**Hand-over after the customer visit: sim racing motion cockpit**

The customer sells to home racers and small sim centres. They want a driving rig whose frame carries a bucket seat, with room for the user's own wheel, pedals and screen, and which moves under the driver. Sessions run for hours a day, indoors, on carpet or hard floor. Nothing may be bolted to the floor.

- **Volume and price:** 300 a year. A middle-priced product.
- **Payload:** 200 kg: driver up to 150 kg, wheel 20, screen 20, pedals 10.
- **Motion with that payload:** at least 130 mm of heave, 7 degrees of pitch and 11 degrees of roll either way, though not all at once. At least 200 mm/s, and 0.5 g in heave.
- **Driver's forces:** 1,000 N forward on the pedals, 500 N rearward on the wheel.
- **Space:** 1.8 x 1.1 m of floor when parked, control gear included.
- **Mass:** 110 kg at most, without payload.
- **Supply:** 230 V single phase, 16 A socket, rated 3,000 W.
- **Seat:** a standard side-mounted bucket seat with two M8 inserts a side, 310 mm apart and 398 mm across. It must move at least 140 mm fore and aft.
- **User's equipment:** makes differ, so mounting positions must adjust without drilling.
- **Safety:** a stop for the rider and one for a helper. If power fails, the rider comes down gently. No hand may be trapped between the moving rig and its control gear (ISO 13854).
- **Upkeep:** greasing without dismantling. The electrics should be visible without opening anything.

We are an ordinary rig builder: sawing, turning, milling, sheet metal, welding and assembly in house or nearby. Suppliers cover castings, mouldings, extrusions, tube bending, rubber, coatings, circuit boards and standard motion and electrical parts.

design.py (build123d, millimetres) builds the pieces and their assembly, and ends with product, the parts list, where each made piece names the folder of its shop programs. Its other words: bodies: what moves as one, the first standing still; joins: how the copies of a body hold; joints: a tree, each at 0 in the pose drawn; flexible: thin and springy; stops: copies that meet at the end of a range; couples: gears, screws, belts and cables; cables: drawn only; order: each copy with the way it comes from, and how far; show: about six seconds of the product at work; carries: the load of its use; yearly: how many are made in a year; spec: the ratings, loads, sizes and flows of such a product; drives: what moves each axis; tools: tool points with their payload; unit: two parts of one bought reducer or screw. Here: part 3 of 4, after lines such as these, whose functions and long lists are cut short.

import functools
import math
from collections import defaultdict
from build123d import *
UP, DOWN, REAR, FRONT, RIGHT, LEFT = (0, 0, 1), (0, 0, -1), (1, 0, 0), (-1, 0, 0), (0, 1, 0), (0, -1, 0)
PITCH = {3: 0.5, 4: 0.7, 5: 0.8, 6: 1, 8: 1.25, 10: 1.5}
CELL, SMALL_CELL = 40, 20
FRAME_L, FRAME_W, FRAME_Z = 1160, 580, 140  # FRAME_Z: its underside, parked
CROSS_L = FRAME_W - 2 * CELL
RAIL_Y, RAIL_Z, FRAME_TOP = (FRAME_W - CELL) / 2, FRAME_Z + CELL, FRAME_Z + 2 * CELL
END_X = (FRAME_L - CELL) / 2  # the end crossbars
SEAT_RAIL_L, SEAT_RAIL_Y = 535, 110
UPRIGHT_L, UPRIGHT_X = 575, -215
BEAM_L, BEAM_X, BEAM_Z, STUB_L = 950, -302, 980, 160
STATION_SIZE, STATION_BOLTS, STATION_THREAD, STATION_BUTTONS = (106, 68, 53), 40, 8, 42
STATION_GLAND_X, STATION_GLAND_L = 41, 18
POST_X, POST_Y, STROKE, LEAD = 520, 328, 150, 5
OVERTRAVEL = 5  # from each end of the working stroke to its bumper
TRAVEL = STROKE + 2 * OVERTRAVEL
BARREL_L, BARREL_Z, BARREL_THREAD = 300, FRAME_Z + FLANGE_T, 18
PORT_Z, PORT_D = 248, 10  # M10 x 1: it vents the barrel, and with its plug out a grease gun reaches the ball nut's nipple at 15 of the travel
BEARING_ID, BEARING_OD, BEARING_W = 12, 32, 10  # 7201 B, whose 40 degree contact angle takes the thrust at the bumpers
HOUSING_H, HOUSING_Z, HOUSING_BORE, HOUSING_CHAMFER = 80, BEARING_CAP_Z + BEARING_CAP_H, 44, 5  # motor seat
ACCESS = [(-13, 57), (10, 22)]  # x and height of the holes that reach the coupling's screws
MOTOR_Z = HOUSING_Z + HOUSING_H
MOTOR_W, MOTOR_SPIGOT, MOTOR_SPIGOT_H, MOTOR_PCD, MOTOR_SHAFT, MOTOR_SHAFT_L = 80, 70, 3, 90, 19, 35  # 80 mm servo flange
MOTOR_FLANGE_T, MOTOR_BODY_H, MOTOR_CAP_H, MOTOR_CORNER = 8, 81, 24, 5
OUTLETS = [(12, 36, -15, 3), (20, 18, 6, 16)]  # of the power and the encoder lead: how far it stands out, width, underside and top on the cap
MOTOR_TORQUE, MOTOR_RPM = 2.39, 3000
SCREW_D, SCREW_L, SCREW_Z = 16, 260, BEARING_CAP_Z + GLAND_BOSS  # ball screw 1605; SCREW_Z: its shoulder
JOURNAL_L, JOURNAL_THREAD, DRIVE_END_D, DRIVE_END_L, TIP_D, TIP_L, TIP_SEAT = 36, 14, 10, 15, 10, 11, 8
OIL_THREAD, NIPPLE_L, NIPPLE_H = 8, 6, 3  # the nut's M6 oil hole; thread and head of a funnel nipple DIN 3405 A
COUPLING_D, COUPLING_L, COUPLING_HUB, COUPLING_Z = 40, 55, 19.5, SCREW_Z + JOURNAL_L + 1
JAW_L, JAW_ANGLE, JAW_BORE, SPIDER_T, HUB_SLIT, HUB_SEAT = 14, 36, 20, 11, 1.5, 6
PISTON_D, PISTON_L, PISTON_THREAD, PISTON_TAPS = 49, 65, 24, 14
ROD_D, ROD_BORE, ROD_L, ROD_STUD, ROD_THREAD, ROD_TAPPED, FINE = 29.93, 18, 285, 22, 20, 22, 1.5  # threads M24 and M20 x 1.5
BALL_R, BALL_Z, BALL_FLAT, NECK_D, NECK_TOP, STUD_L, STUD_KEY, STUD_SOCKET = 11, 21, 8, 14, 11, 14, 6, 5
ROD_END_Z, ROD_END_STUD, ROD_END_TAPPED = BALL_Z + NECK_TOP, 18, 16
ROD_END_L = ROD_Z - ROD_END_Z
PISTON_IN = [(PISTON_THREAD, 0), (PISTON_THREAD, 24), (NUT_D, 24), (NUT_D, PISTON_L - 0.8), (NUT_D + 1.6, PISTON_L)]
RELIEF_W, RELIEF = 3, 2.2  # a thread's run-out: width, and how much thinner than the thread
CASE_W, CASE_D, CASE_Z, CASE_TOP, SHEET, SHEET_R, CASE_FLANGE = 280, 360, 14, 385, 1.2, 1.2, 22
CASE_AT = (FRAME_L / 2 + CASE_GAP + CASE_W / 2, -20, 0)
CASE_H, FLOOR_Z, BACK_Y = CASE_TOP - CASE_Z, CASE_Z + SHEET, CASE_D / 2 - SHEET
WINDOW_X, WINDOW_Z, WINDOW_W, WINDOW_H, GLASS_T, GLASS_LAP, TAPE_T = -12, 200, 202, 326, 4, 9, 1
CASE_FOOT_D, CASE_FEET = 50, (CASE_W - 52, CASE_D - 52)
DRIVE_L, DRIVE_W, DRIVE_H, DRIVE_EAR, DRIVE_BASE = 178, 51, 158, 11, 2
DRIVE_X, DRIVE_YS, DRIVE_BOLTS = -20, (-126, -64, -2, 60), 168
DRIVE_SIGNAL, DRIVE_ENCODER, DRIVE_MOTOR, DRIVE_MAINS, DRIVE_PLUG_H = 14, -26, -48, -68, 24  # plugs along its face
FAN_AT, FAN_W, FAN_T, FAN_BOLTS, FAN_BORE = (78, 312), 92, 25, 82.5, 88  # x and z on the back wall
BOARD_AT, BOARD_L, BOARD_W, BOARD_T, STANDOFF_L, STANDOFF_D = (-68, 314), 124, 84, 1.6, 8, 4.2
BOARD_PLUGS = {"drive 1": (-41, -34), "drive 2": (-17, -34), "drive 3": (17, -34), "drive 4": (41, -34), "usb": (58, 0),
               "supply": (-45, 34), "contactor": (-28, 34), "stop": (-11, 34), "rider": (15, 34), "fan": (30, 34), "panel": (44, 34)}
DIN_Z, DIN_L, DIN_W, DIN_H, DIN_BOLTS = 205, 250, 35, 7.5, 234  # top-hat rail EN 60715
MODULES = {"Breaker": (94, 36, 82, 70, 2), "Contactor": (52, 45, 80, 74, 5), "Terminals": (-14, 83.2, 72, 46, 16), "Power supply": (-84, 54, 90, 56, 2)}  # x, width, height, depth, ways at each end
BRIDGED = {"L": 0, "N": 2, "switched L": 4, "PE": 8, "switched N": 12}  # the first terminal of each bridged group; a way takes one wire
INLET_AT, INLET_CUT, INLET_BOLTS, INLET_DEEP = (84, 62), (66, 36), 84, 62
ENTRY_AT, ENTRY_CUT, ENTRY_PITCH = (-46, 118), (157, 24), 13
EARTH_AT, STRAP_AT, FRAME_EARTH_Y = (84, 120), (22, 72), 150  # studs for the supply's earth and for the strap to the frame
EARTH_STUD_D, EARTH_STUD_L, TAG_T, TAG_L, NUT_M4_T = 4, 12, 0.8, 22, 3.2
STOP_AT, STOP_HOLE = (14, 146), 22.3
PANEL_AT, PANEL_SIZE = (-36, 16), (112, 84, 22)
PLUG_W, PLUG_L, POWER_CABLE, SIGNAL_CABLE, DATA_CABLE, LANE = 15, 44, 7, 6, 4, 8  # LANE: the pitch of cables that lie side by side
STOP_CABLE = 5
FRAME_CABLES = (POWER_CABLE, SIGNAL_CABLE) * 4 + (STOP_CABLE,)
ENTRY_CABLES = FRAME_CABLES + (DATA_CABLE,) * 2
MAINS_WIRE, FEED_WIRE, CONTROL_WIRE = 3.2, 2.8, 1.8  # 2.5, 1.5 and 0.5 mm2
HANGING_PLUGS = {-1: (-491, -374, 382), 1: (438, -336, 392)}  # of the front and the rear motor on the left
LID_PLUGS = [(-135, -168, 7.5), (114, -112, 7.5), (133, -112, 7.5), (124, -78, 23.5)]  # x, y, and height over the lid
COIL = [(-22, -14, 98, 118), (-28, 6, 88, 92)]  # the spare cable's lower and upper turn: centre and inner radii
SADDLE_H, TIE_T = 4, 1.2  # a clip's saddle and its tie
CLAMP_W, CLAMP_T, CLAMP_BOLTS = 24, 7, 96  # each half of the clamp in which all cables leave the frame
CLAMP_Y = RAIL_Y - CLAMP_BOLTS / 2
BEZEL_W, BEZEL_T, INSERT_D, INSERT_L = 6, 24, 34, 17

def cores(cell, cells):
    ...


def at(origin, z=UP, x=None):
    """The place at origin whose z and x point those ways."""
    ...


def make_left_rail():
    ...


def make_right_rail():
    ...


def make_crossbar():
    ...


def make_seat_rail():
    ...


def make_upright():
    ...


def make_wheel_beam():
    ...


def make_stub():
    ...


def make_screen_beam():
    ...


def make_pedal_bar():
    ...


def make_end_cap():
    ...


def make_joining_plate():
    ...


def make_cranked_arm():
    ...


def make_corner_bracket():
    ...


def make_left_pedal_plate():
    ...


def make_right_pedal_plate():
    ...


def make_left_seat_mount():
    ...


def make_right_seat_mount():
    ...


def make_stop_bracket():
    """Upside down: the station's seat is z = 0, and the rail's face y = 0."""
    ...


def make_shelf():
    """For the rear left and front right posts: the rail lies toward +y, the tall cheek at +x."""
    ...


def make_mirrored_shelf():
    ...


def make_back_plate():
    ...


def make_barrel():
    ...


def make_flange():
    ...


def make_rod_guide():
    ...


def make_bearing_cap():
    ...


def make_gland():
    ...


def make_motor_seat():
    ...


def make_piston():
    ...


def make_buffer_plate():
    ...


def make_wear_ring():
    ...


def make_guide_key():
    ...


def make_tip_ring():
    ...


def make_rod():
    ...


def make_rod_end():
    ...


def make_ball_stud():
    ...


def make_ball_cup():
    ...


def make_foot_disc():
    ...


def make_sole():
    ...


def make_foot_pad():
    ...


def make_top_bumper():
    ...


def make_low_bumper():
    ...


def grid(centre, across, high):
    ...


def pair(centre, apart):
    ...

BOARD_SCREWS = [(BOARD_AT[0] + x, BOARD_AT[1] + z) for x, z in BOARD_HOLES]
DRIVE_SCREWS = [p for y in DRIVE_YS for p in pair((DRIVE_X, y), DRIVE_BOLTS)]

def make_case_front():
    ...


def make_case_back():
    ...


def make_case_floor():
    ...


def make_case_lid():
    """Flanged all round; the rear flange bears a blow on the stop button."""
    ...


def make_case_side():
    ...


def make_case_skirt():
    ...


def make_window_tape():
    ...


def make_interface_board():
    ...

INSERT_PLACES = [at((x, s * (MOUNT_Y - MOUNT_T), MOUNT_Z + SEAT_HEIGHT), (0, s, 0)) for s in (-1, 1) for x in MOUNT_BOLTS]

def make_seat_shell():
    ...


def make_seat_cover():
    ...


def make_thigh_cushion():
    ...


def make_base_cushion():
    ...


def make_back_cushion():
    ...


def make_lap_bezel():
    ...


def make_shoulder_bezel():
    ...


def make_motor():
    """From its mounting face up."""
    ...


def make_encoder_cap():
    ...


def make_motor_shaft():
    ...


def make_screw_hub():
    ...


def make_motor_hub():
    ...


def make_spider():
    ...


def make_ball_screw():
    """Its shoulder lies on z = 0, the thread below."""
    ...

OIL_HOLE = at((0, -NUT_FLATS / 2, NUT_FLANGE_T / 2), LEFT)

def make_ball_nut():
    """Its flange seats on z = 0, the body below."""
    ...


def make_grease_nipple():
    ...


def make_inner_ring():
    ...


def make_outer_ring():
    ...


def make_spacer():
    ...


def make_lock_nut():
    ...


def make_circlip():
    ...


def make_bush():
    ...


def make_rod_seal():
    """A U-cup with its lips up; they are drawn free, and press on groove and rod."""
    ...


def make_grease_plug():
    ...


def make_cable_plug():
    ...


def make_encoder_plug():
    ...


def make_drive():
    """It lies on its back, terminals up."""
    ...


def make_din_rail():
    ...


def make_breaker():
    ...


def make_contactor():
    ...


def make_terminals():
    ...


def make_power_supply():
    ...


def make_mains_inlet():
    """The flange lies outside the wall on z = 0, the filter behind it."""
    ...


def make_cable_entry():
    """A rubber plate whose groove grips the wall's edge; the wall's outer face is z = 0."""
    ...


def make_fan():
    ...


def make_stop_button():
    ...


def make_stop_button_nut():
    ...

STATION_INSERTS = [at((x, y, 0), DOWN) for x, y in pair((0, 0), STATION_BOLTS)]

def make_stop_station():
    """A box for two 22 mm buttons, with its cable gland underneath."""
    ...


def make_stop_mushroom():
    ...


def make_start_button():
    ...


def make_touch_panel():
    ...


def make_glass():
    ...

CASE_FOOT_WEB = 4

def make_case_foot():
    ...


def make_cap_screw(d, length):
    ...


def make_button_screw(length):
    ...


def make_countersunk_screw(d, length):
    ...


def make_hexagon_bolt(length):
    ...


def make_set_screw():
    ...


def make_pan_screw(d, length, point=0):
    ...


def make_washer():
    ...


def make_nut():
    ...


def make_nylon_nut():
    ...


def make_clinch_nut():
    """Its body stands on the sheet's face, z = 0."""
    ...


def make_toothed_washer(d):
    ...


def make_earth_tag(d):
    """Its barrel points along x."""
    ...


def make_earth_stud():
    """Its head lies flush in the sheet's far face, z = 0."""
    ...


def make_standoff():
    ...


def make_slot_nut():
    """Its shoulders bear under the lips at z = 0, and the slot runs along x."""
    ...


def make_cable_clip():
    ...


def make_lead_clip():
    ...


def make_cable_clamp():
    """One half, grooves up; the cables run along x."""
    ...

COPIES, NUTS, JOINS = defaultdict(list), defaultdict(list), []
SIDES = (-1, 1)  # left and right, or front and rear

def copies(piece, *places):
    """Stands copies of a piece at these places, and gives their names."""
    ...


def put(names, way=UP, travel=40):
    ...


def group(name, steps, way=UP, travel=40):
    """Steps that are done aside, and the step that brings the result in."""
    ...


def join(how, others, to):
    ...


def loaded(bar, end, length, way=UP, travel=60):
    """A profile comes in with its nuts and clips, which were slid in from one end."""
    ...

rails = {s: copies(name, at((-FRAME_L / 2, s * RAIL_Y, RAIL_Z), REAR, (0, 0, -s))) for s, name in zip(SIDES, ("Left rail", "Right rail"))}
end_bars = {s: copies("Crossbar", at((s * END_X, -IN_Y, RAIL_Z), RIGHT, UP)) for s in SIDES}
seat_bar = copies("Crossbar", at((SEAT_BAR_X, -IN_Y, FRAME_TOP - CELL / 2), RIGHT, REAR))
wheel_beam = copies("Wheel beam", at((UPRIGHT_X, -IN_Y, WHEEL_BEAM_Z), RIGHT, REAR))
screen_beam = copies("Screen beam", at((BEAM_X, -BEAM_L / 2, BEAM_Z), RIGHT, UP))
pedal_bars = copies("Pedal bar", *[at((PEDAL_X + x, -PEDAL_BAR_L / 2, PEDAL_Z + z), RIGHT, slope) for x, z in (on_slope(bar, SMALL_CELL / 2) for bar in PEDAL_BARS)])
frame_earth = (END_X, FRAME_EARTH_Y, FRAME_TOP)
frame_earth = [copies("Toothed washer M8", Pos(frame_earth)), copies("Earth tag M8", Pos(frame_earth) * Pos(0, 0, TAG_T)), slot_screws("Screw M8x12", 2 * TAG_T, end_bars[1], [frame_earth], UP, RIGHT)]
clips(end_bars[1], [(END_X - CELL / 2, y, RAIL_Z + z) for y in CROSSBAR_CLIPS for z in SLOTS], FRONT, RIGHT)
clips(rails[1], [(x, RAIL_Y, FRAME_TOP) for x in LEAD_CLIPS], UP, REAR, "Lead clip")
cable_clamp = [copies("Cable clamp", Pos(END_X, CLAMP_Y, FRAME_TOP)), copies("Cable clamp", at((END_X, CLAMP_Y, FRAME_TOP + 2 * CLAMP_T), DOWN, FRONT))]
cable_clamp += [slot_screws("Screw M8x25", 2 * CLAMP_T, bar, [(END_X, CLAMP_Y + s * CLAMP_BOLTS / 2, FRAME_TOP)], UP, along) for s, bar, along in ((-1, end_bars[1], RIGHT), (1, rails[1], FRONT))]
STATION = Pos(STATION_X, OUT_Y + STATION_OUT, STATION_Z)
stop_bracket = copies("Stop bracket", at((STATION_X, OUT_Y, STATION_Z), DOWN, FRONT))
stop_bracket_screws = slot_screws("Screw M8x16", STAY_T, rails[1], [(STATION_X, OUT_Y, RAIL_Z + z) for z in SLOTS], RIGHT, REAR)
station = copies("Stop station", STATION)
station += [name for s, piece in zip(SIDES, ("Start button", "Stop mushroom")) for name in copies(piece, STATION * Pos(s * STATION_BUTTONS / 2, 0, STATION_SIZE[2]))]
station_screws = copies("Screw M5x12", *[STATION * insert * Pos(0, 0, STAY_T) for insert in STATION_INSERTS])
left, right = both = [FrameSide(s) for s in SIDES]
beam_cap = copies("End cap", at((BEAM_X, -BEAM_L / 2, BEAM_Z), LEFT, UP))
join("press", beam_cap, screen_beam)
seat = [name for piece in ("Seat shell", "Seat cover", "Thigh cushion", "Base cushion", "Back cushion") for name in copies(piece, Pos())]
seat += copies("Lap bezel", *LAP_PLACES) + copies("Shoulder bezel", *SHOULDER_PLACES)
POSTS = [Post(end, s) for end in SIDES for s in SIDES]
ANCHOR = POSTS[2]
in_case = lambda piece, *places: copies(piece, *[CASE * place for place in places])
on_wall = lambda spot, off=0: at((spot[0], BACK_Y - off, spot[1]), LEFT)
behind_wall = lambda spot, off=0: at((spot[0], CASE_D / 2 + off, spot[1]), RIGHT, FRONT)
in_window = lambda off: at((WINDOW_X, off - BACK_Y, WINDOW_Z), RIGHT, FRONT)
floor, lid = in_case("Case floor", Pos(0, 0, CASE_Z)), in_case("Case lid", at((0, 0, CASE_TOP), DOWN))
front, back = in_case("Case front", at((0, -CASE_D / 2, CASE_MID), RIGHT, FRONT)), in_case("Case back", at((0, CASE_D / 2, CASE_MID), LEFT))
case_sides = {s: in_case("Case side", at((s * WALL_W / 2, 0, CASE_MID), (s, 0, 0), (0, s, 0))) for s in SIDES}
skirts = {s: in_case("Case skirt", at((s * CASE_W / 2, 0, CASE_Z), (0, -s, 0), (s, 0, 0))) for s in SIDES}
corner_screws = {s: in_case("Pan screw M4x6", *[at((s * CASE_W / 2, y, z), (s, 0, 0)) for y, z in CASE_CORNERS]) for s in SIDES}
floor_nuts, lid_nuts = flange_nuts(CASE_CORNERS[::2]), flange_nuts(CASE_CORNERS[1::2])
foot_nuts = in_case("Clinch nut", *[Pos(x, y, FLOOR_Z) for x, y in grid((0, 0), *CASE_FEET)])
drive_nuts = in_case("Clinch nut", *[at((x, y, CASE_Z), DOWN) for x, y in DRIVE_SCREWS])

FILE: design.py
inlet_nuts = in_case("Clinch nut", *[on_wall(p) for p in pair(INLET_AT, INLET_BOLTS)])
case_feet = in_case("Case foot", *[Pos(x, y) for x, y in grid((0, 0), *CASE_FEET)])
case_foot_screws = in_case("Pan screw M4x8", *[at((x, y, CASE_Z - CASE_FOOT_WEB), DOWN) for x, y in grid((0, 0), *CASE_FEET)])
drives = in_case("Servo drive", *[Pos(DRIVE_X, y, FLOOR_Z) for y in DRIVE_YS])
drive_screws = in_case("Pan screw M4x6", *[Pos(x, y, FLOOR_Z + DRIVE_BASE) for x, y in DRIVE_SCREWS])
tape, glass = in_case("Window tape", in_window(0)), in_case("Glass", in_window(TAPE_T))
standoffs = in_case("Standoff", *[on_wall(p, -SHEET) for p in BOARD_SCREWS])
board = in_case("Interface board", on_wall(BOARD_AT, STANDOFF_L - SHEET))
board_screws = in_case("Board screw", *[on_wall(p, STANDOFF_L - SHEET + BOARD_T) for p in BOARD_SCREWS])
din_rail, din_screws = in_case("Top-hat rail", on_wall((0, DIN_Z))), in_case("Pan screw M4x6", *[behind_wall(p) for p in pair((0, DIN_Z), DIN_BOLTS)])
din_nuts = in_case("Nut", *[on_wall(p, 1) for p in pair((0, DIN_Z), DIN_BOLTS)])
modules = [name for piece, (x, *_) in MODULES.items() for name in in_case(piece, on_wall((x, DIN_Z), DIN_H))]
fan, fan_screws = in_case("Fan", on_wall(FAN_AT)), in_case("Fan screw", *[behind_wall(p) for p in grid(FAN_AT, FAN_BOLTS, FAN_BOLTS)])
inlet, inlet_screws = in_case("Mains inlet", behind_wall(INLET_AT)), in_case("Pan screw M4x8", *[behind_wall(p, 3) for p in pair(INLET_AT, INLET_BOLTS)])
entry = in_case("Cable entry", behind_wall(ENTRY_AT))


def earth_stud(face, way, *stack):
    """A stud clinched into the back wall's bare steel, and the steps that thread these on it: each a piece, its thickness and its turn."""
    stud = in_case("Earth stud", face * Pos(0, 0, -SHEET))
    join("press", stud, back)
    steps, height = [put(stud, [-v for v in way])], 0
    for piece, thickness, turn in stack:
        steps.append(put(in_case(piece, face * Pos(0, 0, height) * Rot(0, 0, turn)), way))
        height += thickness
    return steps


STAR, NUT, tag = ("Toothed washer M4", TAG_T, 0), ("Nut", NUT_M4_T, 0), lambda turn: ("Earth tag M4", TAG_T, turn)
earth_steps = earth_stud(on_wall(EARTH_AT), LEFT, STAR, tag(-90), NUT, tag(180), NUT)  # the supply's earth lies under a nut of its own
earth_steps += earth_stud(behind_wall(STRAP_AT), RIGHT, STAR, NUT, tag(-90), NUT)
stop, stop_nut = in_case("Stop button", Pos(*STOP_AT, CASE_TOP)), in_case("Stop button nut", Pos(*STOP_AT, CASE_TOP - SHEET - 6))
panel = in_case("Touch panel", Pos(*PANEL_AT, CASE_TOP))
lid_plugs = in_case("Cable plug", *[at((x, y, CASE_TOP + z), RIGHT if k else REAR, FRONT if k else RIGHT) for k, (x, y, z) in enumerate(LID_PLUGS)])
join("glue", front + glass, tape)
for s in SIDES:
    join("glue", skirts[s], case_sides[s])
join("press", standoffs + inlet_nuts, back)
join("press", floor_nuts[-1] + floor_nuts[1] + foot_nuts + drive_nuts, floor)
join("press", lid_nuts[-1] + lid_nuts[1], lid)
join("snap", modules, din_rail)
join("snap", entry, back)
join("rests", panel, lid)

CASE_STEPS = [
    put(floor), *[put(floor_nuts[s], (-s, 0, 0), 10) for s in SIDES], put(foot_nuts), put(drive_nuts, DOWN),
    put(case_feet, DOWN), put(case_foot_screws, DOWN), put(drives), put(drive_screws),
    *group("back wall", [
        put(back), put(standoffs, RIGHT), put(inlet_nuts, LEFT), *earth_steps, put(board, LEFT), put(board_screws, LEFT),
        put(din_rail, LEFT), put(din_screws, RIGHT), put(din_nuts, LEFT), put(modules, LEFT),
        put(fan, LEFT), put(inlet, RIGHT, 80), put(entry, RIGHT), put(fan_screws + inlet_screws, RIGHT),
    ], RIGHT, 100),
    *group("front wall", [put(front), put(tape, RIGHT), put(glass, RIGHT)], LEFT),
    *group("lid", [put(lid), *[put(lid_nuts[s], (-s, 0, 0), 10) for s in SIDES], put(stop, UP, 60), put(stop_nut, DOWN, 60)], UP, 60),
    *[put(names[s], (s, 0, 0)) for s in SIDES for names in (case_sides, corner_screws, skirts)],
    put(panel),
]


def copies_in(steps):
    return [name for step in steps for name in step.get("put") or copies_in(step["steps"]) if not name.startswith("@")]


# ---------------------------------------------------------------- cables
GROUND, CABLES, hanging_plugs = f"{ANCHOR.name} foot", [], []


def lay(body, corners, sweep=50, origin=(0, 0, 0)):
    """Points and headings along a line of corners, each rounded over up to sweep on either side."""
    p = [Vector(origin) + Vector(c) for c in corners]
    room = [(b - a).length / (1 if k in (0, len(p) - 2) and len(p) > 2 else 2) for k, (a, b) in enumerate(zip(p, p[1:]))]
    spots = [(p[0], p[1] - p[0])]
    for k, (a, b, c) in enumerate(zip(p, p[1:], p[2:])):
        back = min(sweep, room[k], room[k + 1])
        spots += [(b - (b - a).normalized() * back, b - a), (b + (c - b).normalized() * back, c - b)]
    spots.append((p[-1], p[-1] - p[-2]))
    kept = [spot for k, spot in enumerate(spots) if k == 0 or (spot[0] - spots[k - 1][0]).length > 2]
    return [[body, [round(v, 2) for v in spot], [round(v, 3) for v in way.normalized()]] for spot, way in kept]


def cable(d, through, colour="black"):
    CABLES.append({"d": d, "finish": f"{colour} rubber", "through": through})


def lead(d, colour, *corners):
    """A lead in or on the case."""
    cable(d, lay(GROUND, corners, 5 * d, CASE_AT), colour)


def coil(turn, lane, angles, height):
    """Corners round one turn of the spare cable on the lid."""
    x, y, rx, ry = COIL[turn]
    out = 1 / math.cos(math.pi / 8)
    return [(x + (rx + 6 * lane) * out * math.cos(math.radians(a)), y + (ry + 7 * lane) * out * math.sin(math.radians(a)), CASE_TOP + height) for a in angles]


entry_x = lambda k: ENTRY_AT[0] + cores(ENTRY_PITCH, len(ENTRY_CABLES))[k]
PLUG_TOP, RISER_Y, OVER_DRIVES, OUTSIDE_Y = FLOOR_Z + DRIVE_H + DRIVE_PLUG_H, 104, 250, CASE_D / 2 + 48
LOOP_X, EXIT_Z = FRAME_L / 2 + 30, FRAME_TOP + CLAMP_T  # here the cables hang down from the frame
IN_CLIP = SADDLE_H + POWER_CABLE / 2
exit_y = lambda lane: CLAMP_Y + cores(LANE, len(FRAME_CABLES))[lane]
through_clamp = lambda lane: [(LOOP_X, exit_y(lane), EXIT_Z), (LOOP_X, exit_y(lane), EXIT_Z - 32)]
slack_loop = lambda lane: [(LOOP_X - CASE_AT[0], exit_y(lane) - CASE_AT[1], z) for z in (60, 5)]


def motor_lead(post, encoder):
    """The short lead that hangs from a motor's cap; gives the place of its plug."""
    end, s, (x, y, z), (proud, _, low, _) = post.end, post.s, HANGING_PLUGS[post.end], OUTLETS[encoder]
    plug = Vector(x + (6 if end < 0 else -12) * encoder, -s * (y - (PLUG_W + 5) * encoder), z + 26 * encoder)
    cap = Vector(post.x - end * (MOTOR_W / 2 + proud - 4.5), post.y, MOTOR_Z + MOTOR_BODY_H + low)
    hanging_plugs.extend(copies("Encoder plug" if encoder else "Cable plug", at(plug, UP, (0, end, 0))))
    cable(SIGNAL_CABLE if encoder else POWER_CABLE, lay("frame", [cap, cap - (0, 0, 25), ((cap.X + plug.X) / 2 - end * 10, plug.Y, 510), plug + (0, 0, 62), plug], 40))
    return plug


def along_frame(post, plug, lane):
    """An extension's way from that plug to the clamp at the frame's rear right corner"""
    end, s, side, y = post.end, post.s, (lane % 2 - 0.5) * POWER_CABLE, exit_y(lane)
    rail_y, rail_z, bar_x, bar_z = s * (RAIL_Y + side), FRAME_Z - IN_CLIP, END_X - CELL / 2 - IN_CLIP, RAIL_Z + end * CELL / 2 - side
    way = [plug, plug - (0, 0, 62)]
    if end < 0:  # down outside the rail, clear of the footwell, and back along its underside
        drop = (1.3 * side - 440, s * POST_Y)
        way += [(*drop, FRAME_TOP + 20), (*drop, rail_z), (drop[0], rail_y, rail_z), (420 + side, rail_y, rail_z)]
        way += [(490 + 3 * side, -235, rail_z), (bar_x, -190, bar_z)] if s < 0 else [(460 + side, y, rail_z), (490, y, EXIT_Z)]
    else:  # over the rail
        way += [(plug.X, s * 315, FRAME_TOP + 24)]
        way += [(plug.X + 15, 2 * side - 230, FRAME_TOP + 20), (bar_x, side - 200, bar_z)] if s < 0 else [(plug.X, y - 4 * side, FRAME_TOP + 24 + 2 * side), (490, y, EXIT_Z + 10 + 2 * side), (525, y, EXIT_Z)]
    if s < 0:  # along the rear crossbar, and round to the clamp
        turn_x = 500 - 1.5 * LANE * lane
        way += [(bar_x, 100, bar_z), (turn_x, 140, bar_z), (turn_x, y, EXIT_Z)]
    return lay("frame", way + through_clamp(lane), 32)


def motor_cable(post, axis, encoder):
    """From a motor along the frame, down a slack loop longer than the stroke, round the coil on the lid, and in to its drive."""
    lane, on_case = 2 * axis + encoder, lambda corners: lay(GROUND, corners, 60, CASE_AT)
    d, up_x, down_x, over, top = FRAME_CABLES[lane], LANE * lane - 132, LANE * lane - 68, CASE_TOP + 12, CASE_TOP + 30
    on_frame = along_frame(post, motor_lead(post, encoder), lane)
    loop = [*slack_loop(lane), (up_x + 60, OUTSIDE_Y + 90, 5), (up_x, OUTSIDE_Y + 20, 150), (up_x, OUTSIDE_Y + 10, over), (up_x, 120, over)]
    hole, plug = entry_x(lane), (DRIVE_X + (DRIVE_ENCODER if encoder else DRIVE_MOTOR), DRIVE_YS[axis])
    way_in = [(down_x, 110, top), (down_x, OUTSIDE_Y, top - 10), (down_x, OUTSIDE_Y, 300), (hole, OUTSIDE_Y, 200), *[(hole, y, ENTRY_AT[1]) for y in (OUTSIDE_Y, CASE_D / 2, RISER_Y)]]
    way_in += [(hole, RISER_Y, OVER_DRIVES), (*plug, OVER_DRIVES), (*plug, PLUG_TOP)]
    if encoder:
        return cable(d, on_frame + on_case(loop + coil(0, axis, range(180, 451, 45), 4) + coil(1, axis, range(135, 406, 45), 20 + 3 * axis) + way_in))
    x, y, z = LID_PLUGS[axis]  # the power extension is plugged to the drive's own lead on the lid
    z += CASE_TOP
    before = [*coil(0, axis, (180, 225), 12), (-20, -168, over), (x, -172, z)] if axis else [(x - 50, -100, z), (x - 50, y, z)]
    after = [(x, -30, z), (95 + 5 * axis, 60, over + 8)] if axis else [(x + 90, y, z), (70, -90, over), (88, 10, over + 6)]
    to_end = Vector(RIGHT if axis else REAR) * (PLUG_L / 2 - 4)
    cable(d, on_frame + on_case(loop + before + [Vector(x, y, z) - to_end]))
    cable(d, on_case([Vector(x, y, z) + to_end] + after + coil(1, axis, range(90, 406, 45), 32 + 6 * (axis % 2)) + way_in))


for axis, post in enumerate(POSTS[k] for k in (2, 0, 1, 3)):  # round the rig from the rear left
    for encoder in (0, 1):
        motor_cable(post, axis, encoder)


def terminal(name, way, row, reach=80):
    """A module's terminal at its lower (-1) or upper (1) end, and the corner in front of it."""
    x, width, height, depth, ways = MODULES[name]
    x, z = x + cores(width / ways, ways)[way], DIN_Z + row * (height - 16) / 2
    return [(x, BACK_Y - DIN_H - 0.7 * depth + 4, z), (x, BACK_Y - reach, z)]


def link(name, way, number, row, reach, bow):
    """A wire's corners from a module to the terminal of that number."""
    start, end = terminal(name, way, row, reach), terminal("Terminals", number, row, reach)
    z = (start[1][2] + end[1][2]) / 2 + row * bow
    return [*start, (*start[1][:2], z), (*end[1][:2], z), *end[::-1]]


def socket(name, pin=0):
    """A plug on the interface board, and the corner in front of it."""
    x, z = (a + b for a, b in zip(BOARD_AT, BOARD_PLUGS[name]))
    return [(x + 1.25 * pin, CASE_D / 2 - STANDOFF_L - BOARD_T, z), (x + 1.25 * pin, RISER_Y, z)]


def wire_mains():
    inlet_y, (inlet_x, inlet_z), (earth_x, earth_z) = CASE_D / 2 - INLET_DEEP, INLET_AT, EARTH_AT
    for way, (pole, colour) in enumerate((("L", "brown"), ("N", "blue"))):
        x, breaker, first, out = inlet_x + 24 * way - 12, terminal("Breaker", way, -1, 84), BRIDGED[pole], 4 * way
        lead(MAINS_WIRE, colour, (x, inlet_y, inlet_z), (x, breaker[1][1], inlet_z), *breaker[::-1])
        lead(MAINS_WIRE, colour, *link("Breaker", way, first, 1, 94 + out, 30))
        lead(MAINS_WIRE, colour, *link("Contactor", way, first + 1, 1, 84 + out, 24))
        lead(MAINS_WIRE, colour, *link("Contactor", way, BRIDGED[f"switched {pole}"] + 3 - way, -1, 84 + out, 24))
        lead(FEED_WIRE, colour, *link("Power supply", way, first, -1, 58 + out, 24))
    earth = terminal("Terminals", BRIDGED["PE"] + 3, -1, 62)
    first_y, second_y, outer_y, crimp = BACK_Y - TAG_T - 2.5, BACK_Y - 2 * TAG_T - NUT_M4_T - 2.5, CASE_D / 2 + TAG_T + NUT_M4_T + 2.5, TAG_L - 6
    lead(MAINS_WIRE, "green", (inlet_x, inlet_y, inlet_z + 8), (inlet_x, inlet_y - 14, inlet_z + 8), (inlet_x, inlet_y - 14, earth_z - 28), (earth_x, first_y, earth_z - 28), (earth_x, first_y, earth_z - crimp))
    lead(MAINS_WIRE, "green", (earth_x - crimp, second_y, earth_z), (earth_x - 40, second_y, earth_z), (earth_x - 40, earth[1][1], earth_z + 20), (*earth[1][:2], 140), *earth[::-1])
    strap_y, loop_x, (stud_x, stud_z) = 164, LOOP_X - CASE_AT[0], STRAP_AT
    on_frame = [(END_X + crimp, FRAME_EARTH_Y, FRAME_TOP + TAG_T + 2.5), (LOOP_X - 10, FRAME_EARTH_Y, FRAME_TOP + TAG_T + 2.5), (LOOP_X, strap_y, 200), (LOOP_X, strap_y, 170)]
    on_floor = [(loop_x, strap_y - CASE_AT[1], 60), (loop_x, strap_y - CASE_AT[1], 2), (stud_x, OUTSIDE_Y + 150, 2), (stud_x, outer_y, 2), (stud_x, outer_y, stud_z - crimp)]
    cable(MAINS_WIRE, lay("frame", on_frame, 20) + lay(GROUND, on_floor, 50, CASE_AT), "green")
    for axis, y in enumerate(DRIVE_YS):
        for pin, (pole, colour) in enumerate((("switched L", "brown"), ("PE", "green"), ("switched N", "blue")), -1):
            feed, x = terminal("Terminals", BRIDGED[pole] + 3 - axis, 1, 84), DRIVE_X + DRIVE_MAINS + 5 * pin
            lead(FEED_WIRE, colour, *feed, (x, y, feed[1][2]), (x, y, PLUG_TOP))


def wire_controls():
    for axis, y in enumerate(DRIVE_YS):
        signal = socket(f"drive {axis + 1}")
        lead(5, "grey", *signal, (DRIVE_X + DRIVE_SIGNAL, y, signal[1][2]), (DRIVE_X + DRIVE_SIGNAL, y, PLUG_TOP))
    for way, (pole, colour) in enumerate(((-1, "red"), (1, "black"))):
        supply = terminal("Power supply", way, 1, 62)
        stop_x, fan_x, fan_z = STOP_AT[0] + 4 * pole, FAN_AT[0] - 34 + 2 * pole, FAN_AT[1] + 36
        lead(CONTROL_WIRE, colour, *supply, *socket("supply", 1.6 * pole)[::-1])
        lead(CONTROL_WIRE, colour, *socket("fan", pole - 1), (fan_x, RISER_Y, fan_z), (fan_x, BACK_Y - FAN_T, fan_z))
        lead(CONTROL_WIRE, "yellow", *socket("stop", pole), (stop_x, STOP_AT[1] - 30, 325), (stop_x, STOP_AT[1], 325), (stop_x, STOP_AT[1], CASE_TOP - 47))
    for way in (2, 3, 4):  # the contactor's coil, its holding contact and its mirror contact
        for row in SIDES:
            end = terminal("Contactor", way, row, 86 - 4 * row)
            lead(CONTROL_WIRE, "blue", *socket("contactor", 4 * (way - 3) + row), (*end[1][:2], 290 + 4 * way), *end[::-1])
    through_entry = lambda k: [(entry_x(k), RISER_Y, 280), (entry_x(k), RISER_Y, ENTRY_AT[1]), (entry_x(k), OUTSIDE_Y, ENTRY_AT[1])]
    gland, on_rail = (STATION * Pos(STATION_GLAND_X, 0, -2)).position, FRAME_TOP + SADDLE_H + STOP_CABLE / 2
    on_frame = [gland, gland - (0, 0, 50), (gland.X + 30, RAIL_Y, on_rail), (490, RAIL_Y, on_rail), (525, exit_y(8), EXIT_Z), *through_clamp(8)]
    on_floor = [*slack_loop(8), (-60, OUTSIDE_Y + 140, 5), (entry_x(8), OUTSIDE_Y + 120, 5), (entry_x(8), OUTSIDE_Y, 5), *through_entry(8)[::-1], *socket("rider")[::-1]]
    cable(STOP_CABLE, lay("frame", on_frame, 32) + lay(GROUND, on_floor, 40, CASE_AT))
    panel_x, panel_y, over_coil = PANEL_AT[0], PANEL_AT[1] + PANEL_SIZE[1] / 2, CASE_TOP + 40
    lead(DATA_CABLE, "black", *socket("panel"), *through_entry(9), (entry_x(9), OUTSIDE_Y, CASE_TOP + 10), (panel_x, 120, over_coil), (panel_x, panel_y + 20, CASE_TOP + 12), (panel_x, panel_y, CASE_TOP + 12))
    usb_x, usb_y, usb_z = BOARD_AT[0] + BOARD_PLUGS["usb"][0], BACK_Y - 20, BOARD_AT[1]
    lead(DATA_CABLE, "black", (usb_x, usb_y, usb_z), (entry_x(10), usb_y, usb_z), *through_entry(10), (entry_x(10), OUTSIDE_Y, 2.5), (entry_x(10) + 30, OUTSIDE_Y + 60, 2.5))


wire_mains()
wire_controls()

# ---------------------------------------------------------------- order of assembly
each = lambda *names: [put(getattr(side, name), getattr(side, way) if isinstance(way, str) else way, travel) for name, way, travel in names for side in both]
# Screws without a toothed washer, but for those that set the seat, and the three threads of each rod go in with medium-strength threadlocker; the flanges' studs with high-strength.
ORDER = [
    *CASE_STEPS,
    *loaded(rails[-1], FRONT, FRAME_L), put(end_bars[-1], RIGHT), *loaded(end_bars[1], LEFT, CROSS_L), *loaded(seat_bar, LEFT, CROSS_L), *loaded(rails[1], FRONT, FRAME_L, RIGHT),
    *each(("bar_screws", "out", 60)), *[put(names) for names in frame_earth + cable_clamp],
    *group("stop station", [put(stop_bracket), put(station), put(station_screws, DOWN)], RIGHT), put(stop_bracket_screws, RIGHT),
    *[step for post in POSTS for step in post.bracket_steps],
    *group("pedal deck", [put(pedal_bars), *each(("pedal_plate", "out", 20), ("pedal_screws", "out", 30))], UP, 150), *each(("deck_screws", "inward", 30)),
    *[step for side in both for step in loaded(side.seat_rail, FRONT, SEAT_RAIL_L)], *each(("seat_rail_screws", UP, 50)),
    *[step for side in both for step in loaded(side.upright, UP, UPRIGHT_L)], *each(("plate", "out", 20), ("plate_screws", "out", 20)),
    *group("wheel beam", [put(wheel_beam), put(NUTS[wheel_beam[0]], LEFT, CROSS_L), *each(("corners", UP, 20), ("corner_screws", UP, 70))], REAR, 100), *each(("wheel_beam_screws", "inward", 70)),
    *each(("arm", "out", 20), ("arm_screws", "out", 20)),
    *group("screen beam", [put(screen_beam), *[step for side in both for step in loaded(side.stub, FRONT, STUB_L, FRONT)], *each(("beam_screws", REAR, 60))], UP, 100), *each(("stub_screws", "out", 20)),
    *[put(left.rail_caps[end] + right.rail_caps[end], (end, 0, 0), 12) for end in SIDES], put(left.top_cap + right.top_cap), put(beam_cap, LEFT),
    *each(("mount", UP, 20), ("mount_washers", UP, 20), ("mount_screws", UP, 20)),
    *[step for post in POSTS for step in post.steps],
    put(seat, UP, 300), *each(("seat_washers", "out", 20), ("seat_screws", "out", 30)),
    {"put": hanging_plugs, "in_place": "threaded"},  # each is two halves, crimped to a motor's lead and to its extension, and hangs free
    put(lid_plugs[:3]), put(lid_plugs[3:]),
]

# ---------------------------------------------------------------- motion
BODIES = {name: names for post in (ANCHOR, *POSTS) for name, names in post.bodies.items()}
BODIES[GROUND] = BODIES[GROUND] + copies_in(CASE_STEPS) + lid_plugs  # the case stands on the floor by itself, and is not fast to that foot
elsewhere = {name for names in BODIES.values() for name in names}
BODIES["frame"] = [name for piece, places in COPIES.items() for k in range(len(places)) if (name := f"{piece}-{k + 1}") not in elsewhere]


def joints(post):
    """The ball joint, the stroke and the spindle of a post."""
    foot, rod, spindle = post.bodies
    ball = {"name": f"{post.name} ball", "type": "ball", "at": [post.x, post.y, BALL_Z], "axis": list(UP), "slack": True}  # captive, and free to tilt 13 degrees for the full roll
    stroke = {"name": post.name, "type": "slide", "at": [post.x, post.y, BARREL_Z], "range": [0, TRAVEL]}  # bumper to bumper; a ride keeps OVERTRAVEL off each
    turning = {"name": spindle, "type": "hinge", "on": "frame", "moves": spindle, "at": [post.x, post.y, SCREW_Z], "axis": list(UP)}
    if post is ANCHOR:
        return [ball | {"on": foot, "moves": rod}, stroke | {"on": rod, "moves": "frame", "axis": list(UP)}, turning]
    return [stroke | {"on": "frame", "moves": rod, "axis": list(DOWN)}, ball | {"on": rod, "moves": foot}, turning]


def ride(heave, pitch=0, roll=0, seconds=0.7):
    move = {}
    for post in POSTS:
        sense = 1 if post is ANCHOR else -1
        move[post.name] = round(heave - post.x * math.tan(math.radians(pitch)) - post.y * math.tan(math.radians(roll)), 2)
        move[f"{post.name} ball.tilt"], move[f"{post.name} ball.lean"] = sense * pitch, sense * roll
    return {"move": move, "seconds": seconds}


# With the payload a rear post carries 950 N, and 5200 N while it speeds that load and its own rotor up at 1 g.
THRUST = round(MOTOR_TORQUE * 2 * math.pi * 0.9 / (LEAD / 1000), -1)  # N, at 90% efficiency
ROLL_RAMP = 0.2  # seconds at least in which the board lets a roll reach or lose full speed, so that the feet stay down
MID, LOWEST, HIGHEST = TRAVEL / 2, OVERTRAVEL, OVERTRAVEL + STROKE


def standing(piece, shape):
    return [place * shape for place in COPIES[piece]]


if __name__ == "__main__":
    assembly = Compound(children=[
        *standing("Left rail", make_left_rail()),  # Left rail
        *standing("Right rail", make_right_rail()),  # Right rail
        *standing("Crossbar", make_crossbar()),  # Crossbar
        *standing("Seat rail", make_seat_rail()),  # Seat rail
        *standing("Upright", make_upright()),  # Upright
        *standing("Wheel beam", make_wheel_beam()),  # Wheel beam
        *standing("Stub", make_stub()),  # Stub
        *standing("Screen beam", make_screen_beam()),  # Screen beam
        *standing("Pedal bar", make_pedal_bar()),  # Pedal bar
        *standing("Corner bracket", make_corner_bracket()),  # Corner bracket
        *standing("End cap", make_end_cap()),  # End cap
        *standing("Joining plate", make_joining_plate()),  # Joining plate
        *standing("Cranked arm", make_cranked_arm()),  # Cranked arm
        *standing("Left seat mount", make_left_seat_mount()),  # Left seat mount
        *standing("Right seat mount", make_right_seat_mount()),  # Right seat mount
        *standing("Stop bracket", make_stop_bracket()),  # Stop bracket
        *standing("Shelf", make_shelf()),  # Shelf
        *standing("Mirrored shelf", make_mirrored_shelf()),  # Mirrored shelf
        *standing("Back plate", make_back_plate()),  # Back plate
        *standing("Left pedal plate", make_left_pedal_plate()),  # Left pedal plate
        *standing("Right pedal plate", make_right_pedal_plate()),  # Right pedal plate
        *standing("Barrel", make_barrel()),  # Barrel
        *standing("Flange", make_flange()),  # Flange
        *standing("Rod guide", make_rod_guide()),  # Rod guide
        *standing("Bearing cap", make_bearing_cap()),  # Bearing cap
        *standing("Motor seat", make_motor_seat()),  # Motor seat
        *standing("Foot disc", make_foot_disc()),  # Foot disc
        *standing("Gland", make_gland()),  # Gland
        *standing("Piston", make_piston()),  # Piston
        *standing("Buffer plate", make_buffer_plate()),  # Buffer plate
        *standing("Wear ring", make_wear_ring()),  # Wear ring
        *standing("Guide key", make_guide_key()),  # Guide key
        *standing("Tip ring", make_tip_ring()),  # Tip ring
        *standing("Rod", make_rod()),  # Rod
        *standing("Rod end", make_rod_end()),  # Rod end
        *standing("Ball stud", make_ball_stud()),  # Ball stud
        *standing("Ball cup", make_ball_cup()),  # Ball cup
        *standing("Sole", make_sole()),  # Sole
        *standing("Foot pad", make_foot_pad()),  # Foot pad
        *standing("Top bumper", make_top_bumper()),  # Top bumper
        *standing("Low bumper", make_low_bumper()),  # Low bumper
        *standing("Case front", make_case_front()),  # Case front
        *standing("Case back", make_case_back()),  # Case back
        *standing("Case floor", make_case_floor()),  # Case floor
        *standing("Case lid", make_case_lid()),  # Case lid
        *standing("Case side", make_case_side()),  # Case side
        *standing("Case skirt", make_case_skirt()),  # Case skirt
        *standing("Window tape", make_window_tape()),  # Window tape
        *standing("Interface board", make_interface_board()),  # Interface board
        *standing("Seat shell", make_seat_shell()),  # Seat shell
        *standing("Seat cover", make_seat_cover()),  # Seat cover
        *standing("Thigh cushion", make_thigh_cushion()),  # Thigh cushion
        *standing("Base cushion", make_base_cushion()),  # Base cushion
        *standing("Back cushion", make_back_cushion()),  # Back cushion
        *standing("Lap bezel", make_lap_bezel()),  # Lap bezel
        *standing("Shoulder bezel", make_shoulder_bezel()),  # Shoulder bezel
        *standing("Motor", make_motor()),  # Motor
        *standing("Encoder cap", make_encoder_cap()),  # Encoder cap
        *standing("Motor shaft", make_motor_shaft()),  # Motor shaft
        *standing("Screw hub", make_screw_hub()),  # Screw hub
        *standing("Motor hub", make_motor_hub()),  # Motor hub
        *standing("Spider", make_spider()),  # Spider
        *standing("Ball screw", make_ball_screw()),  # Ball screw
        *standing("Ball nut", make_ball_nut()),  # Ball nut
        *standing("Inner ring", make_inner_ring()),  # Inner ring
        *standing("Outer ring", make_outer_ring()),  # Outer ring
        *standing("Spacer", make_spacer()),  # Spacer
        *standing("Lock nut", make_lock_nut()),  # Lock nut
        *standing("Circlip", make_circlip()),  # Circlip
        *standing("Bush", make_bush()),  # Bush
        *standing("Rod seal", make_rod_seal()),  # Rod seal
        *standing("Grease plug", make_grease_plug()),  # Grease plug
        *standing("Grease nipple", make_grease_nipple()),  # Grease nipple
        *standing("Cable plug", make_cable_plug()),  # Cable plug
        *standing("Encoder plug", make_encoder_plug()),  # Encoder plug
        *standing("Cable clip", make_cable_clip()),  # Cable clip
        *standing("Lead clip", make_lead_clip()),  # Lead clip
        *standing("Cable clamp", make_cable_clamp()),  # Cable clamp
        *standing("Slot nut", make_slot_nut()),  # Slot nut
        *standing("Servo drive", make_drive()),  # Servo drive
        *standing("Top-hat rail", make_din_rail()),  # Top-hat rail
        *standing("Breaker", make_breaker()),  # Breaker
        *standing("Contactor", make_contactor()),  # Contactor
        *standing("Terminals", make_terminals()),  # Terminals
        *standing("Power supply", make_power_supply()),  # Power supply
        *standing("Mains inlet", make_mains_inlet()),  # Mains inlet
        *standing("Cable entry", make_cable_entry()),  # Cable entry
        *standing("Fan", make_fan()),  # Fan
        *standing("Stop button", make_stop_button()),  # Stop button
        *standing("Stop button nut", make_stop_button_nut()),  # Stop button nut
        *standing("Stop station", make_stop_station()),  # Stop station
        *standing("Stop mushroom", make_stop_mushroom()),  # Stop mushroom
        *standing("Start button", make_start_button()),  # Start button
        *standing("Touch panel", make_touch_panel()),  # Touch panel
        *standing("Glass", make_glass()),  # Glass
        *standing("Case foot", make_case_foot()),  # Case foot
        *standing("Toothed washer M4", make_toothed_washer(4)),  # Toothed washer M4
        *standing("Earth tag M4", make_earth_tag(4)),  # Earth tag M4
        *standing("Toothed washer M8", make_toothed_washer(8)),  # Toothed washer M8
        *standing("Earth tag M8", make_earth_tag(8)),  # Earth tag M8
        *standing("Screw M3x8", make_cap_screw(3, 8)),  # Screw M3x8
        *standing("Screw M5x12", make_cap_screw(5, 12)),  # Screw M5x12
        *standing("Screw M5x16", make_cap_screw(5, 16)),  # Screw M5x16
        *standing("Screw M5x25", make_cap_screw(5, 25)),  # Screw M5x25
        *standing("Screw M6x20", make_cap_screw(6, 20)),  # Screw M6x20
        *standing("Screw M6x25", make_cap_screw(6, 25)),  # Screw M6x25
        *standing("Screw M6x110", make_cap_screw(6, 110)),  # Screw M6x110
        *standing("Screw M8x12", make_cap_screw(8, 12)),  # Screw M8x12
        *standing("Screw M8x16", make_cap_screw(8, 16)),  # Screw M8x16
        *standing("Screw M8x20", make_cap_screw(8, 20)),  # Screw M8x20
        *standing("Screw M8x25", make_cap_screw(8, 25)),  # Screw M8x25
        *standing("Screw M8x35", make_cap_screw(8, 35)),  # Screw M8x35
        *standing("Screw M8x45", make_cap_screw(8, 45)),  # Screw M8x45
        *standing("Screw M8x65", make_cap_screw(8, 65)),  # Screw M8x65
        *standing("Screw M10x12", make_cap_screw(10, 12)),  # Screw M10x12
        *standing("Button screw M8x16", make_button_screw(16)),  # Button screw M8x16
        *standing("Hexagon bolt M8x16", make_hexagon_bolt(16)),  # Hexagon bolt M8x16
        *standing("Countersunk screw M3x10", make_countersunk_screw(3, 10)),  # Countersunk screw M3x10
        *standing("Countersunk screw M5x25", make_countersunk_screw(5, 25)),  # Countersunk screw M5x25
        *standing("Access plug", make_set_screw()),  # Access plug
        *standing("Pan screw M4x6", make_pan_screw(4, 6)),  # Pan screw M4x6
        *standing("Pan screw M4x8", make_pan_screw(4, 8)),  # Pan screw M4x8
        *standing("Fan screw", make_pan_screw(4.8, 13, 3.8)),  # Fan screw
        *standing("Board screw", make_pan_screw(3, 6)),  # Board screw
        *standing("Earth stud", make_earth_stud()),  # Earth stud
        *standing("Nut", make_nut()),  # Nut
        *standing("Nylon nut", make_nylon_nut()),  # Nylon nut
        *standing("Clinch nut", make_clinch_nut()),  # Clinch nut
        *standing("Washer", make_washer()),  # Washer
        *standing("Standoff", make_standoff()),  # Standoff
    ])


# ================================================================ product
def thread(male, d, pitch, start, end):
    return {"male": male, "d": d, "pitch": pitch, "from": [0, 0, start], "to": [0, 0, end]}


def tapped_at(place, d, depth):
    return {"male": False, "d": d, "pitch": PITCH[d], "from": list(place.position), "to": list((place * Pos(0, 0, -depth)).position)}

def hub_thread(x, z):
    z += HOUSING_Z - COUPLING_Z
    return {"male": False, "d": 5, "pitch": PITCH[5], "from": [x, HUB_SLIT / 2, z], "to": [x, 12, z]}


def made(name, material, finish, *threads):
    return {"folder": name.lower().replace(" ", "_"), "material": material, "finish": finish} | ({"threads": list(threads)} if threads else {})


def unit(name, material, finish, grams, *threads):
    return {"bought": name, "material": material, "finish": finish, "grams": grams} | ({"threads": list(threads)} if threads else {})


EXTRUDED, BILLET, CASE_SHEET = "aluminium 6063-T6", "aluminium 6061-T6", "galvanised steel DX51D"
PLATE, STRONG_PLATE, FREE_CUTTING = "mild steel S235", "structural steel S355", "free-cutting steel 11SMnPb30"
BLACK_ANODISED, POWDER, CLOTH = "black anodised", "black paint", "#22262a fabric"
SEAT, STOP = "fixed bucket seat, glass-fibre shell, upholstered, side mounting M8", "latching mushroom stop button 22 mm, 1 NC, 24 V 3 A"
MOTOR = "AC servo motor, 80 frame, 220 V 750 W, 2.39 N m, 3000 rpm, with 17 bit encoder"
COUPLING = "jaw coupling 40 x 55, clamping hubs, bores 10 and 19 with keyway, 17 N m"
BALL_SCREW, BEARING = "rolled ball screw 1605, ends machined, with flanged nut SFU1605", "angular contact ball bearing 7201 B, 12 x 32 x 10, contact angle 40 degrees, sealed, matched back to back"
CONTROL_STATION = "control station with latching mushroom stop, 1 NC, and flush start button, 1 NO, 24 V 3 A, with cable gland"

product = {
    "name": "Four-post sim racing motion cockpit",
    "yearly": 300,
    "pieces": {
        "Left rail": made("Left rail", EXTRUDED, BLACK_ANODISED),
        "Right rail": made("Right rail", EXTRUDED, BLACK_ANODISED),
        "Crossbar": made("Crossbar", EXTRUDED, BLACK_ANODISED),
        "Seat rail": made("Seat rail", EXTRUDED, BLACK_ANODISED),
        "Upright": made("Upright", EXTRUDED, BLACK_ANODISED),
        "Wheel beam": made("Wheel beam", EXTRUDED, BLACK_ANODISED),
        "Stub": made("Stub", EXTRUDED, BLACK_ANODISED),
        "Screen beam": made("Screen beam", EXTRUDED, BLACK_ANODISED),
        "Pedal bar": made("Pedal bar", EXTRUDED, BLACK_ANODISED),
        "Corner bracket": made("Corner bracket", EXTRUDED, "aluminium"),
        "End cap": made("End cap", "PP", "black plastic"),
        "Joining plate": made("Joining plate", PLATE, POWDER),
        "Cranked arm": made("Cranked arm", PLATE, POWDER),
        "Left seat mount": made("Left seat mount", STRONG_PLATE, POWDER),
        "Right seat mount": made("Right seat mount", STRONG_PLATE, POWDER),
        "Stop bracket": made("Stop bracket", STRONG_PLATE, POWDER),
        "Shelf": made("Shelf", STRONG_PLATE, POWDER),
        "Mirrored shelf": made("Mirrored shelf", STRONG_PLATE, POWDER),
        "Back plate": made("Back plate", STRONG_PLATE, POWDER),
        "Left pedal plate": made("Left pedal plate", BILLET, POWDER),
        "Right pedal plate": made("Right pedal plate", BILLET, POWDER),
        "Barrel": made("Barrel", EXTRUDED, "aluminium"),
        "Flange": made("Flange", BILLET, BLACK_ANODISED),
        "Rod guide": made("Rod guide", BILLET, BLACK_ANODISED),
        "Bearing cap": made("Bearing cap", BILLET, BLACK_ANODISED),
        "Motor seat": made("Motor seat", BILLET, BLACK_ANODISED),
        "Foot disc": made("Foot disc", BILLET, BLACK_ANODISED),
        "Gland": made("Gland", FREE_CUTTING, "blackened steel"),
        "Piston": made("Piston", BILLET, "aluminium", thread(False, PISTON_THREAD, FINE, 0, PISTON_IN[1][1])),
        "Buffer plate": made("Buffer plate", BILLET, "aluminium"),
        "Wear ring": made("Wear ring", "acetal (POM)", "white plastic") | {"flexible": True},
        "Guide key": made("Guide key", "acetal (POM)", "white plastic"),
        "Tip ring": made("Tip ring", "acetal (POM)", "white plastic"),
        "Rod": made("Rod", "steel C45", "chrome", thread(True, PISTON_THREAD, FINE, ROD_L, ROD_L - ROD_STUD + RELIEF_W), thread(False, ROD_THREAD, FINE, 0, ROD_TAPPED)),
        "Rod end": made("Rod end", FREE_CUTTING, "chrome", thread(True, ROD_THREAD, FINE, ROD_END_L + ROD_END_STUD, ROD_END_L + RELIEF_W), thread(False, 10, PITCH[10], 0, ROD_END_TAPPED)),
        "Ball stud": made("Ball stud", "alloy steel 42CrMo4", "blackened steel", thread(True, 10, PITCH[10], NECK_TOP + STUD_L, NECK_TOP + RELIEF_W)),
        "Ball cup": made("Ball cup", "phosphor bronze", "bronze"),
        "Sole": made("Sole", PLATE, "zinc steel"),
        "Foot pad": made("Foot pad", "acetal (POM)", "black plastic"),
        "Top bumper": made("Top bumper", "rubber NBR", "black rubber"),
        "Low bumper": made("Low bumper", "rubber NBR", "black rubber"),
        "Case front": made("Case front", CASE_SHEET, POWDER),
        "Case back": made("Case back", CASE_SHEET, POWDER),
        "Case floor": made("Case floor", CASE_SHEET, POWDER),
        "Case lid": made("Case lid", CASE_SHEET, POWDER),
        "Case side": made("Case side", CASE_SHEET, POWDER),
        "Case skirt": made("Case skirt", "PVC", "black plastic"),
        "Window tape": made("Window tape", "foam", "black foam"),
        "Interface board": made("Interface board", "FR4", "green plastic"),
        "Seat shell": unit(SEAT, "glass fibre", "#26282b plastic", 5200, *[tapped_at(place, 8, INSERT_L) for place in INSERT_PLACES]),
        "Seat cover": unit(SEAT, "foam", CLOTH, 1700),
        "Thigh cushion": unit(SEAT, "foam", CLOTH, 550),
        "Base cushion": unit(SEAT, "foam", CLOTH, 400),
        "Back cushion": unit(SEAT, "foam", CLOTH, 200),
        "Lap bezel": unit(SEAT, "ABS", "black plastic", 40),
        "Shoulder bezel": unit(SEAT, "ABS", "black plastic", 40),
        "Motor": unit(MOTOR, "aluminium", "aluminium", 2000),
        "Encoder cap": unit(MOTOR, "plastic", "black plastic", 150),
        "Motor shaft": unit(MOTOR, "steel", "steel", 245),
        "Screw hub": unit(COUPLING, "aluminium", "aluminium", 70, hub_thread(*ACCESS[1])),
        "Motor hub": unit(COUPLING, "aluminium", "aluminium", 58, hub_thread(*ACCESS[0])),
        "Spider": unit(COUPLING, "polyurethane rubber", "red rubber", 8),
        "Ball screw": unit(BALL_SCREW, "steel", "steel", 380, thread(True, BEARING_ID, 1, JOURNAL_L, JOURNAL_L - JOURNAL_THREAD)),
        "Ball nut": unit(BALL_SCREW, "steel", "steel", 190, tapped_at(OIL_HOLE, 6, OIL_THREAD)),
        "Inner ring": unit(BEARING, "steel", "steel", 12),
        "Outer ring": unit(BEARING, "steel", "steel", 25),
        "Spacer": unit("bearing spacer 12 x 18 x 8", "steel", "steel", 9),
        "Lock nut": unit("bearing lock nut M12 x 1, self-locking", "steel", "blackened steel", 12, thread(False, BEARING_ID, 1, 0, 7)),
        "Circlip": unit("shaft circlip DIN 471 10 x 1", "spring steel", "blackened steel", 0.3),
        "Bush": unit("wrapped composite bush 30 x 34 x 30", "steel", "bronze", 45),
        "Rod seal": unit("rod seal 30 x 40 x 7, polyurethane", "polyurethane rubber", "blue rubber", 4),
        "Grease plug": unit("vent plug M10 x 1, brass, with sintered filter", "brass", "brass", 7, thread(True, PORT_D, 1, 0, -6)),
        "Grease nipple": unit("funnel grease nipple DIN 3405 A M6", "steel", "zinc steel", 1.8, thread(True, 6, PITCH[6], 0, -NIPPLE_L)),
        "Cable plug": unit("keyed in-line power plug and socket, 4 poles (U, V, W, earth), 600 V 15 A, with latch", "PA6", "white plastic", 12),
        "Encoder plug": unit("keyed in-line signal plug and socket, 9 poles, one of them for the screen, with latch", "PA6", "white plastic", 12),
        "Cable clip": unit("cable clip for profile, slot 8: saddle with a tie 140 long", "PA6", "black plastic", 2),
        "Lead clip": unit("cable clip for profile, slot 8: saddle with a tie 100 long", "PA6", "black plastic", 2),
        "Cable clamp": unit("half of a strain relief clamp for nine cables of 5 to 7 mm, rubber lined", "PA6-GF30", "black plastic", 20),
        "Slot nut": unit("T-slot nut for profile, slot 8, M8, drop-in with ball, steel", "steel", "zinc steel", 12.6, thread(False, 8, PITCH[8], 1.2, -6.4)),
        "Servo drive": unit("AC servo drive 230 V 750 W, 4.5 A, 13.5 A peak, with braking resistor, dynamic brake, a torque limit input for each direction and torque-reached output", "ABS", "#c9c6b4 plastic", 1100),
        "Top-hat rail": unit("top-hat rail EN 60715 35 x 7.5", "steel", "zinc steel", 80),
        "Breaker": unit("circuit breaker, 2 poles, 230 V C16", "PA6", "light grey plastic", 220),
        "Contactor": unit("contactor 2 poles 230 V 25 A, with 1 NO and 1 NC mirror contact, coil 24 V 2.4 W", "PA6", "grey plastic", 320),
        "Terminals": unit("terminal block of 16 rail terminals 2.5 mm2, 24 A, bridged in groups for L, N and PE", "PA6", "grey plastic", 150),
        "Power supply": unit("rail power supply 230 V to 24 V 60 W, fused", "PC", "dark grey plastic", 190),
        "Mains inlet": unit("filtered mains inlet IEC 60320 C20 with two-pole switch, 250 V 16 A", "steel", "black plastic", 190),
        "Cable entry": unit("split cable entry plate with strain relief, 11 grommets", "rubber", "black rubber", 40),
        "Fan": unit("axial fan 92 x 92 x 25, 24 V 2.4 W, 87 m3/h", "PBT-GF30", "black plastic", 95),
        "Stop button": unit(STOP, "PA6", "black plastic", 55, thread(True, 22, 1, 0, -14)),
        "Stop button nut": unit(STOP, "PA6", "black plastic", 4, thread(False, 22, 1, 0, 6)),
        "Stop station": unit(CONTROL_STATION, "PC", "yellow plastic", 170, *[tapped_at(place, 5, STATION_THREAD) for place in STATION_INSERTS]),
        "Stop mushroom": unit(CONTROL_STATION, "PA6", "red plastic", 35),
        "Start button": unit(CONTROL_STATION, "PA6", "green plastic", 10),
        "Touch panel": unit("touch panel 4.3 inch, serial, 5 V 1 W", "ABS", "#1c2a26 plastic", 150),
        "Glass": unit("toughened glass pane 220 x 344 x 4", "glass", "clear", 755),
        "Case foot": unit("rubber foot 50 x 14 with washer", "rubber", "black rubber", 25),
        "Toothed washer M4": unit("toothed lock washer DIN 6798 A M4", "spring steel", "zinc steel", 0.2),
        "Earth tag M4": unit("crimped earth tag for 2.5 mm2, eye M4", "copper", "tin", 1.5),
        "Toothed washer M8": unit("toothed lock washer DIN 6798 A M8", "spring steel", "zinc steel", 0.7),
        "Earth tag M8": unit("crimped earth tag for 2.5 mm2, eye M8", "copper", "tin", 2.3),
        "Screw M3x8": {"bought": "ISO4762 M3x8"},
        "Screw M5x12": {"bought": "ISO4762 M5x12"},
        "Screw M5x16": {"bought": "ISO4762 M5x16"},
        "Screw M5x25": {"bought": "ISO4762 M5x25"},
        "Screw M6x20": {"bought": "ISO4762 M6x20"},
        "Screw M6x25": {"bought": "ISO4762 M6x25"},
        "Screw M6x110": {"bought": "ISO4762 M6x110"},
        "Screw M8x12": {"bought": "ISO4762 M8x12", "finish": "zinc steel"},
        "Screw M8x16": {"bought": "ISO4762 M8x16"},
        "Screw M8x20": {"bought": "ISO4762 M8x20", "finish": "zinc steel"},
        "Screw M8x25": {"bought": "ISO4762 M8x25"},
        "Screw M8x35": {"bought": "ISO4762 M8x35"},
        "Screw M8x45": {"bought": "ISO4762 M8x45", "finish": "zinc steel"},
        "Screw M8x65": {"bought": "ISO4762 M8x65"},
        "Screw M10x12": {"bought": "ISO4762 M10x12"},
        "Button screw M8x16": {"bought": "ISO7380 M8x16", "finish": "zinc steel"},
        "Hexagon bolt M8x16": {"bought": "ISO4017 M8x16", "finish": "zinc steel"},
        "Countersunk screw M3x10": {"bought": "ISO10642 M3x10"},
        "Countersunk screw M5x25": {"bought": "ISO10642 M5x25"},
        "Access plug": {"bought": "ISO4026 M8x8"},
        "Pan screw M4x6": {"bought": "ISO7045 M4x6"},
        "Pan screw M4x8": {"bought": "ISO7045 M4x8"},
        "Fan screw": {"bought": "TAPPING 4.8x13"},
        "Board screw": {"bought": "ISO7045 M3x6"},
        "Earth stud": {"bought": "STUD M4x12"},
        "Nut": {"bought": "ISO4032 M4"},
        "Nylon nut": {"bought": "ISO7040 M6"},
        "Clinch nut": {"bought": "CLINCH M4"},
        "Washer": {"bought": "ISO7089 M8"},
        "Standoff": {"bought": "STANDOFF M3x8"},
    },
    "bodies": BODIES,
    "joins": JOINS,
    "joints": joints(ANCHOR) + [joint for post in POSTS if post is not ANCHOR for joint in joints(post)],
    "stops": [stop for post in POSTS for stop in ({"joint": post.name, "at": 0, "between": post.buffer + post.top_bumper}, {"joint": post.name, "at": TRAVEL, "between": post.piston + post.low_bumper})],
    "couples": [{"follows": f"{post.name} spindle", "drive": post.name, "ratio": 360 / LEAD, "between": post.screw + post.nut, "unit": True} for post in POSTS],
    "drives": [{"joint": post.name, "by": post.motor + post.shaft, "rated": THRUST, "peak": 3 * THRUST, "speed": MOTOR_RPM / 60 * LEAD, "roll_ramp_s": ROLL_RAMP, "brake": False} for post in POSTS],
    "tools": [{"on": "Seat shell-1", "at": [250, 0, 480], "payload_kg": 200}],  # a driver of 150 kg, and wheel, pedals and screen, all taken at the seat
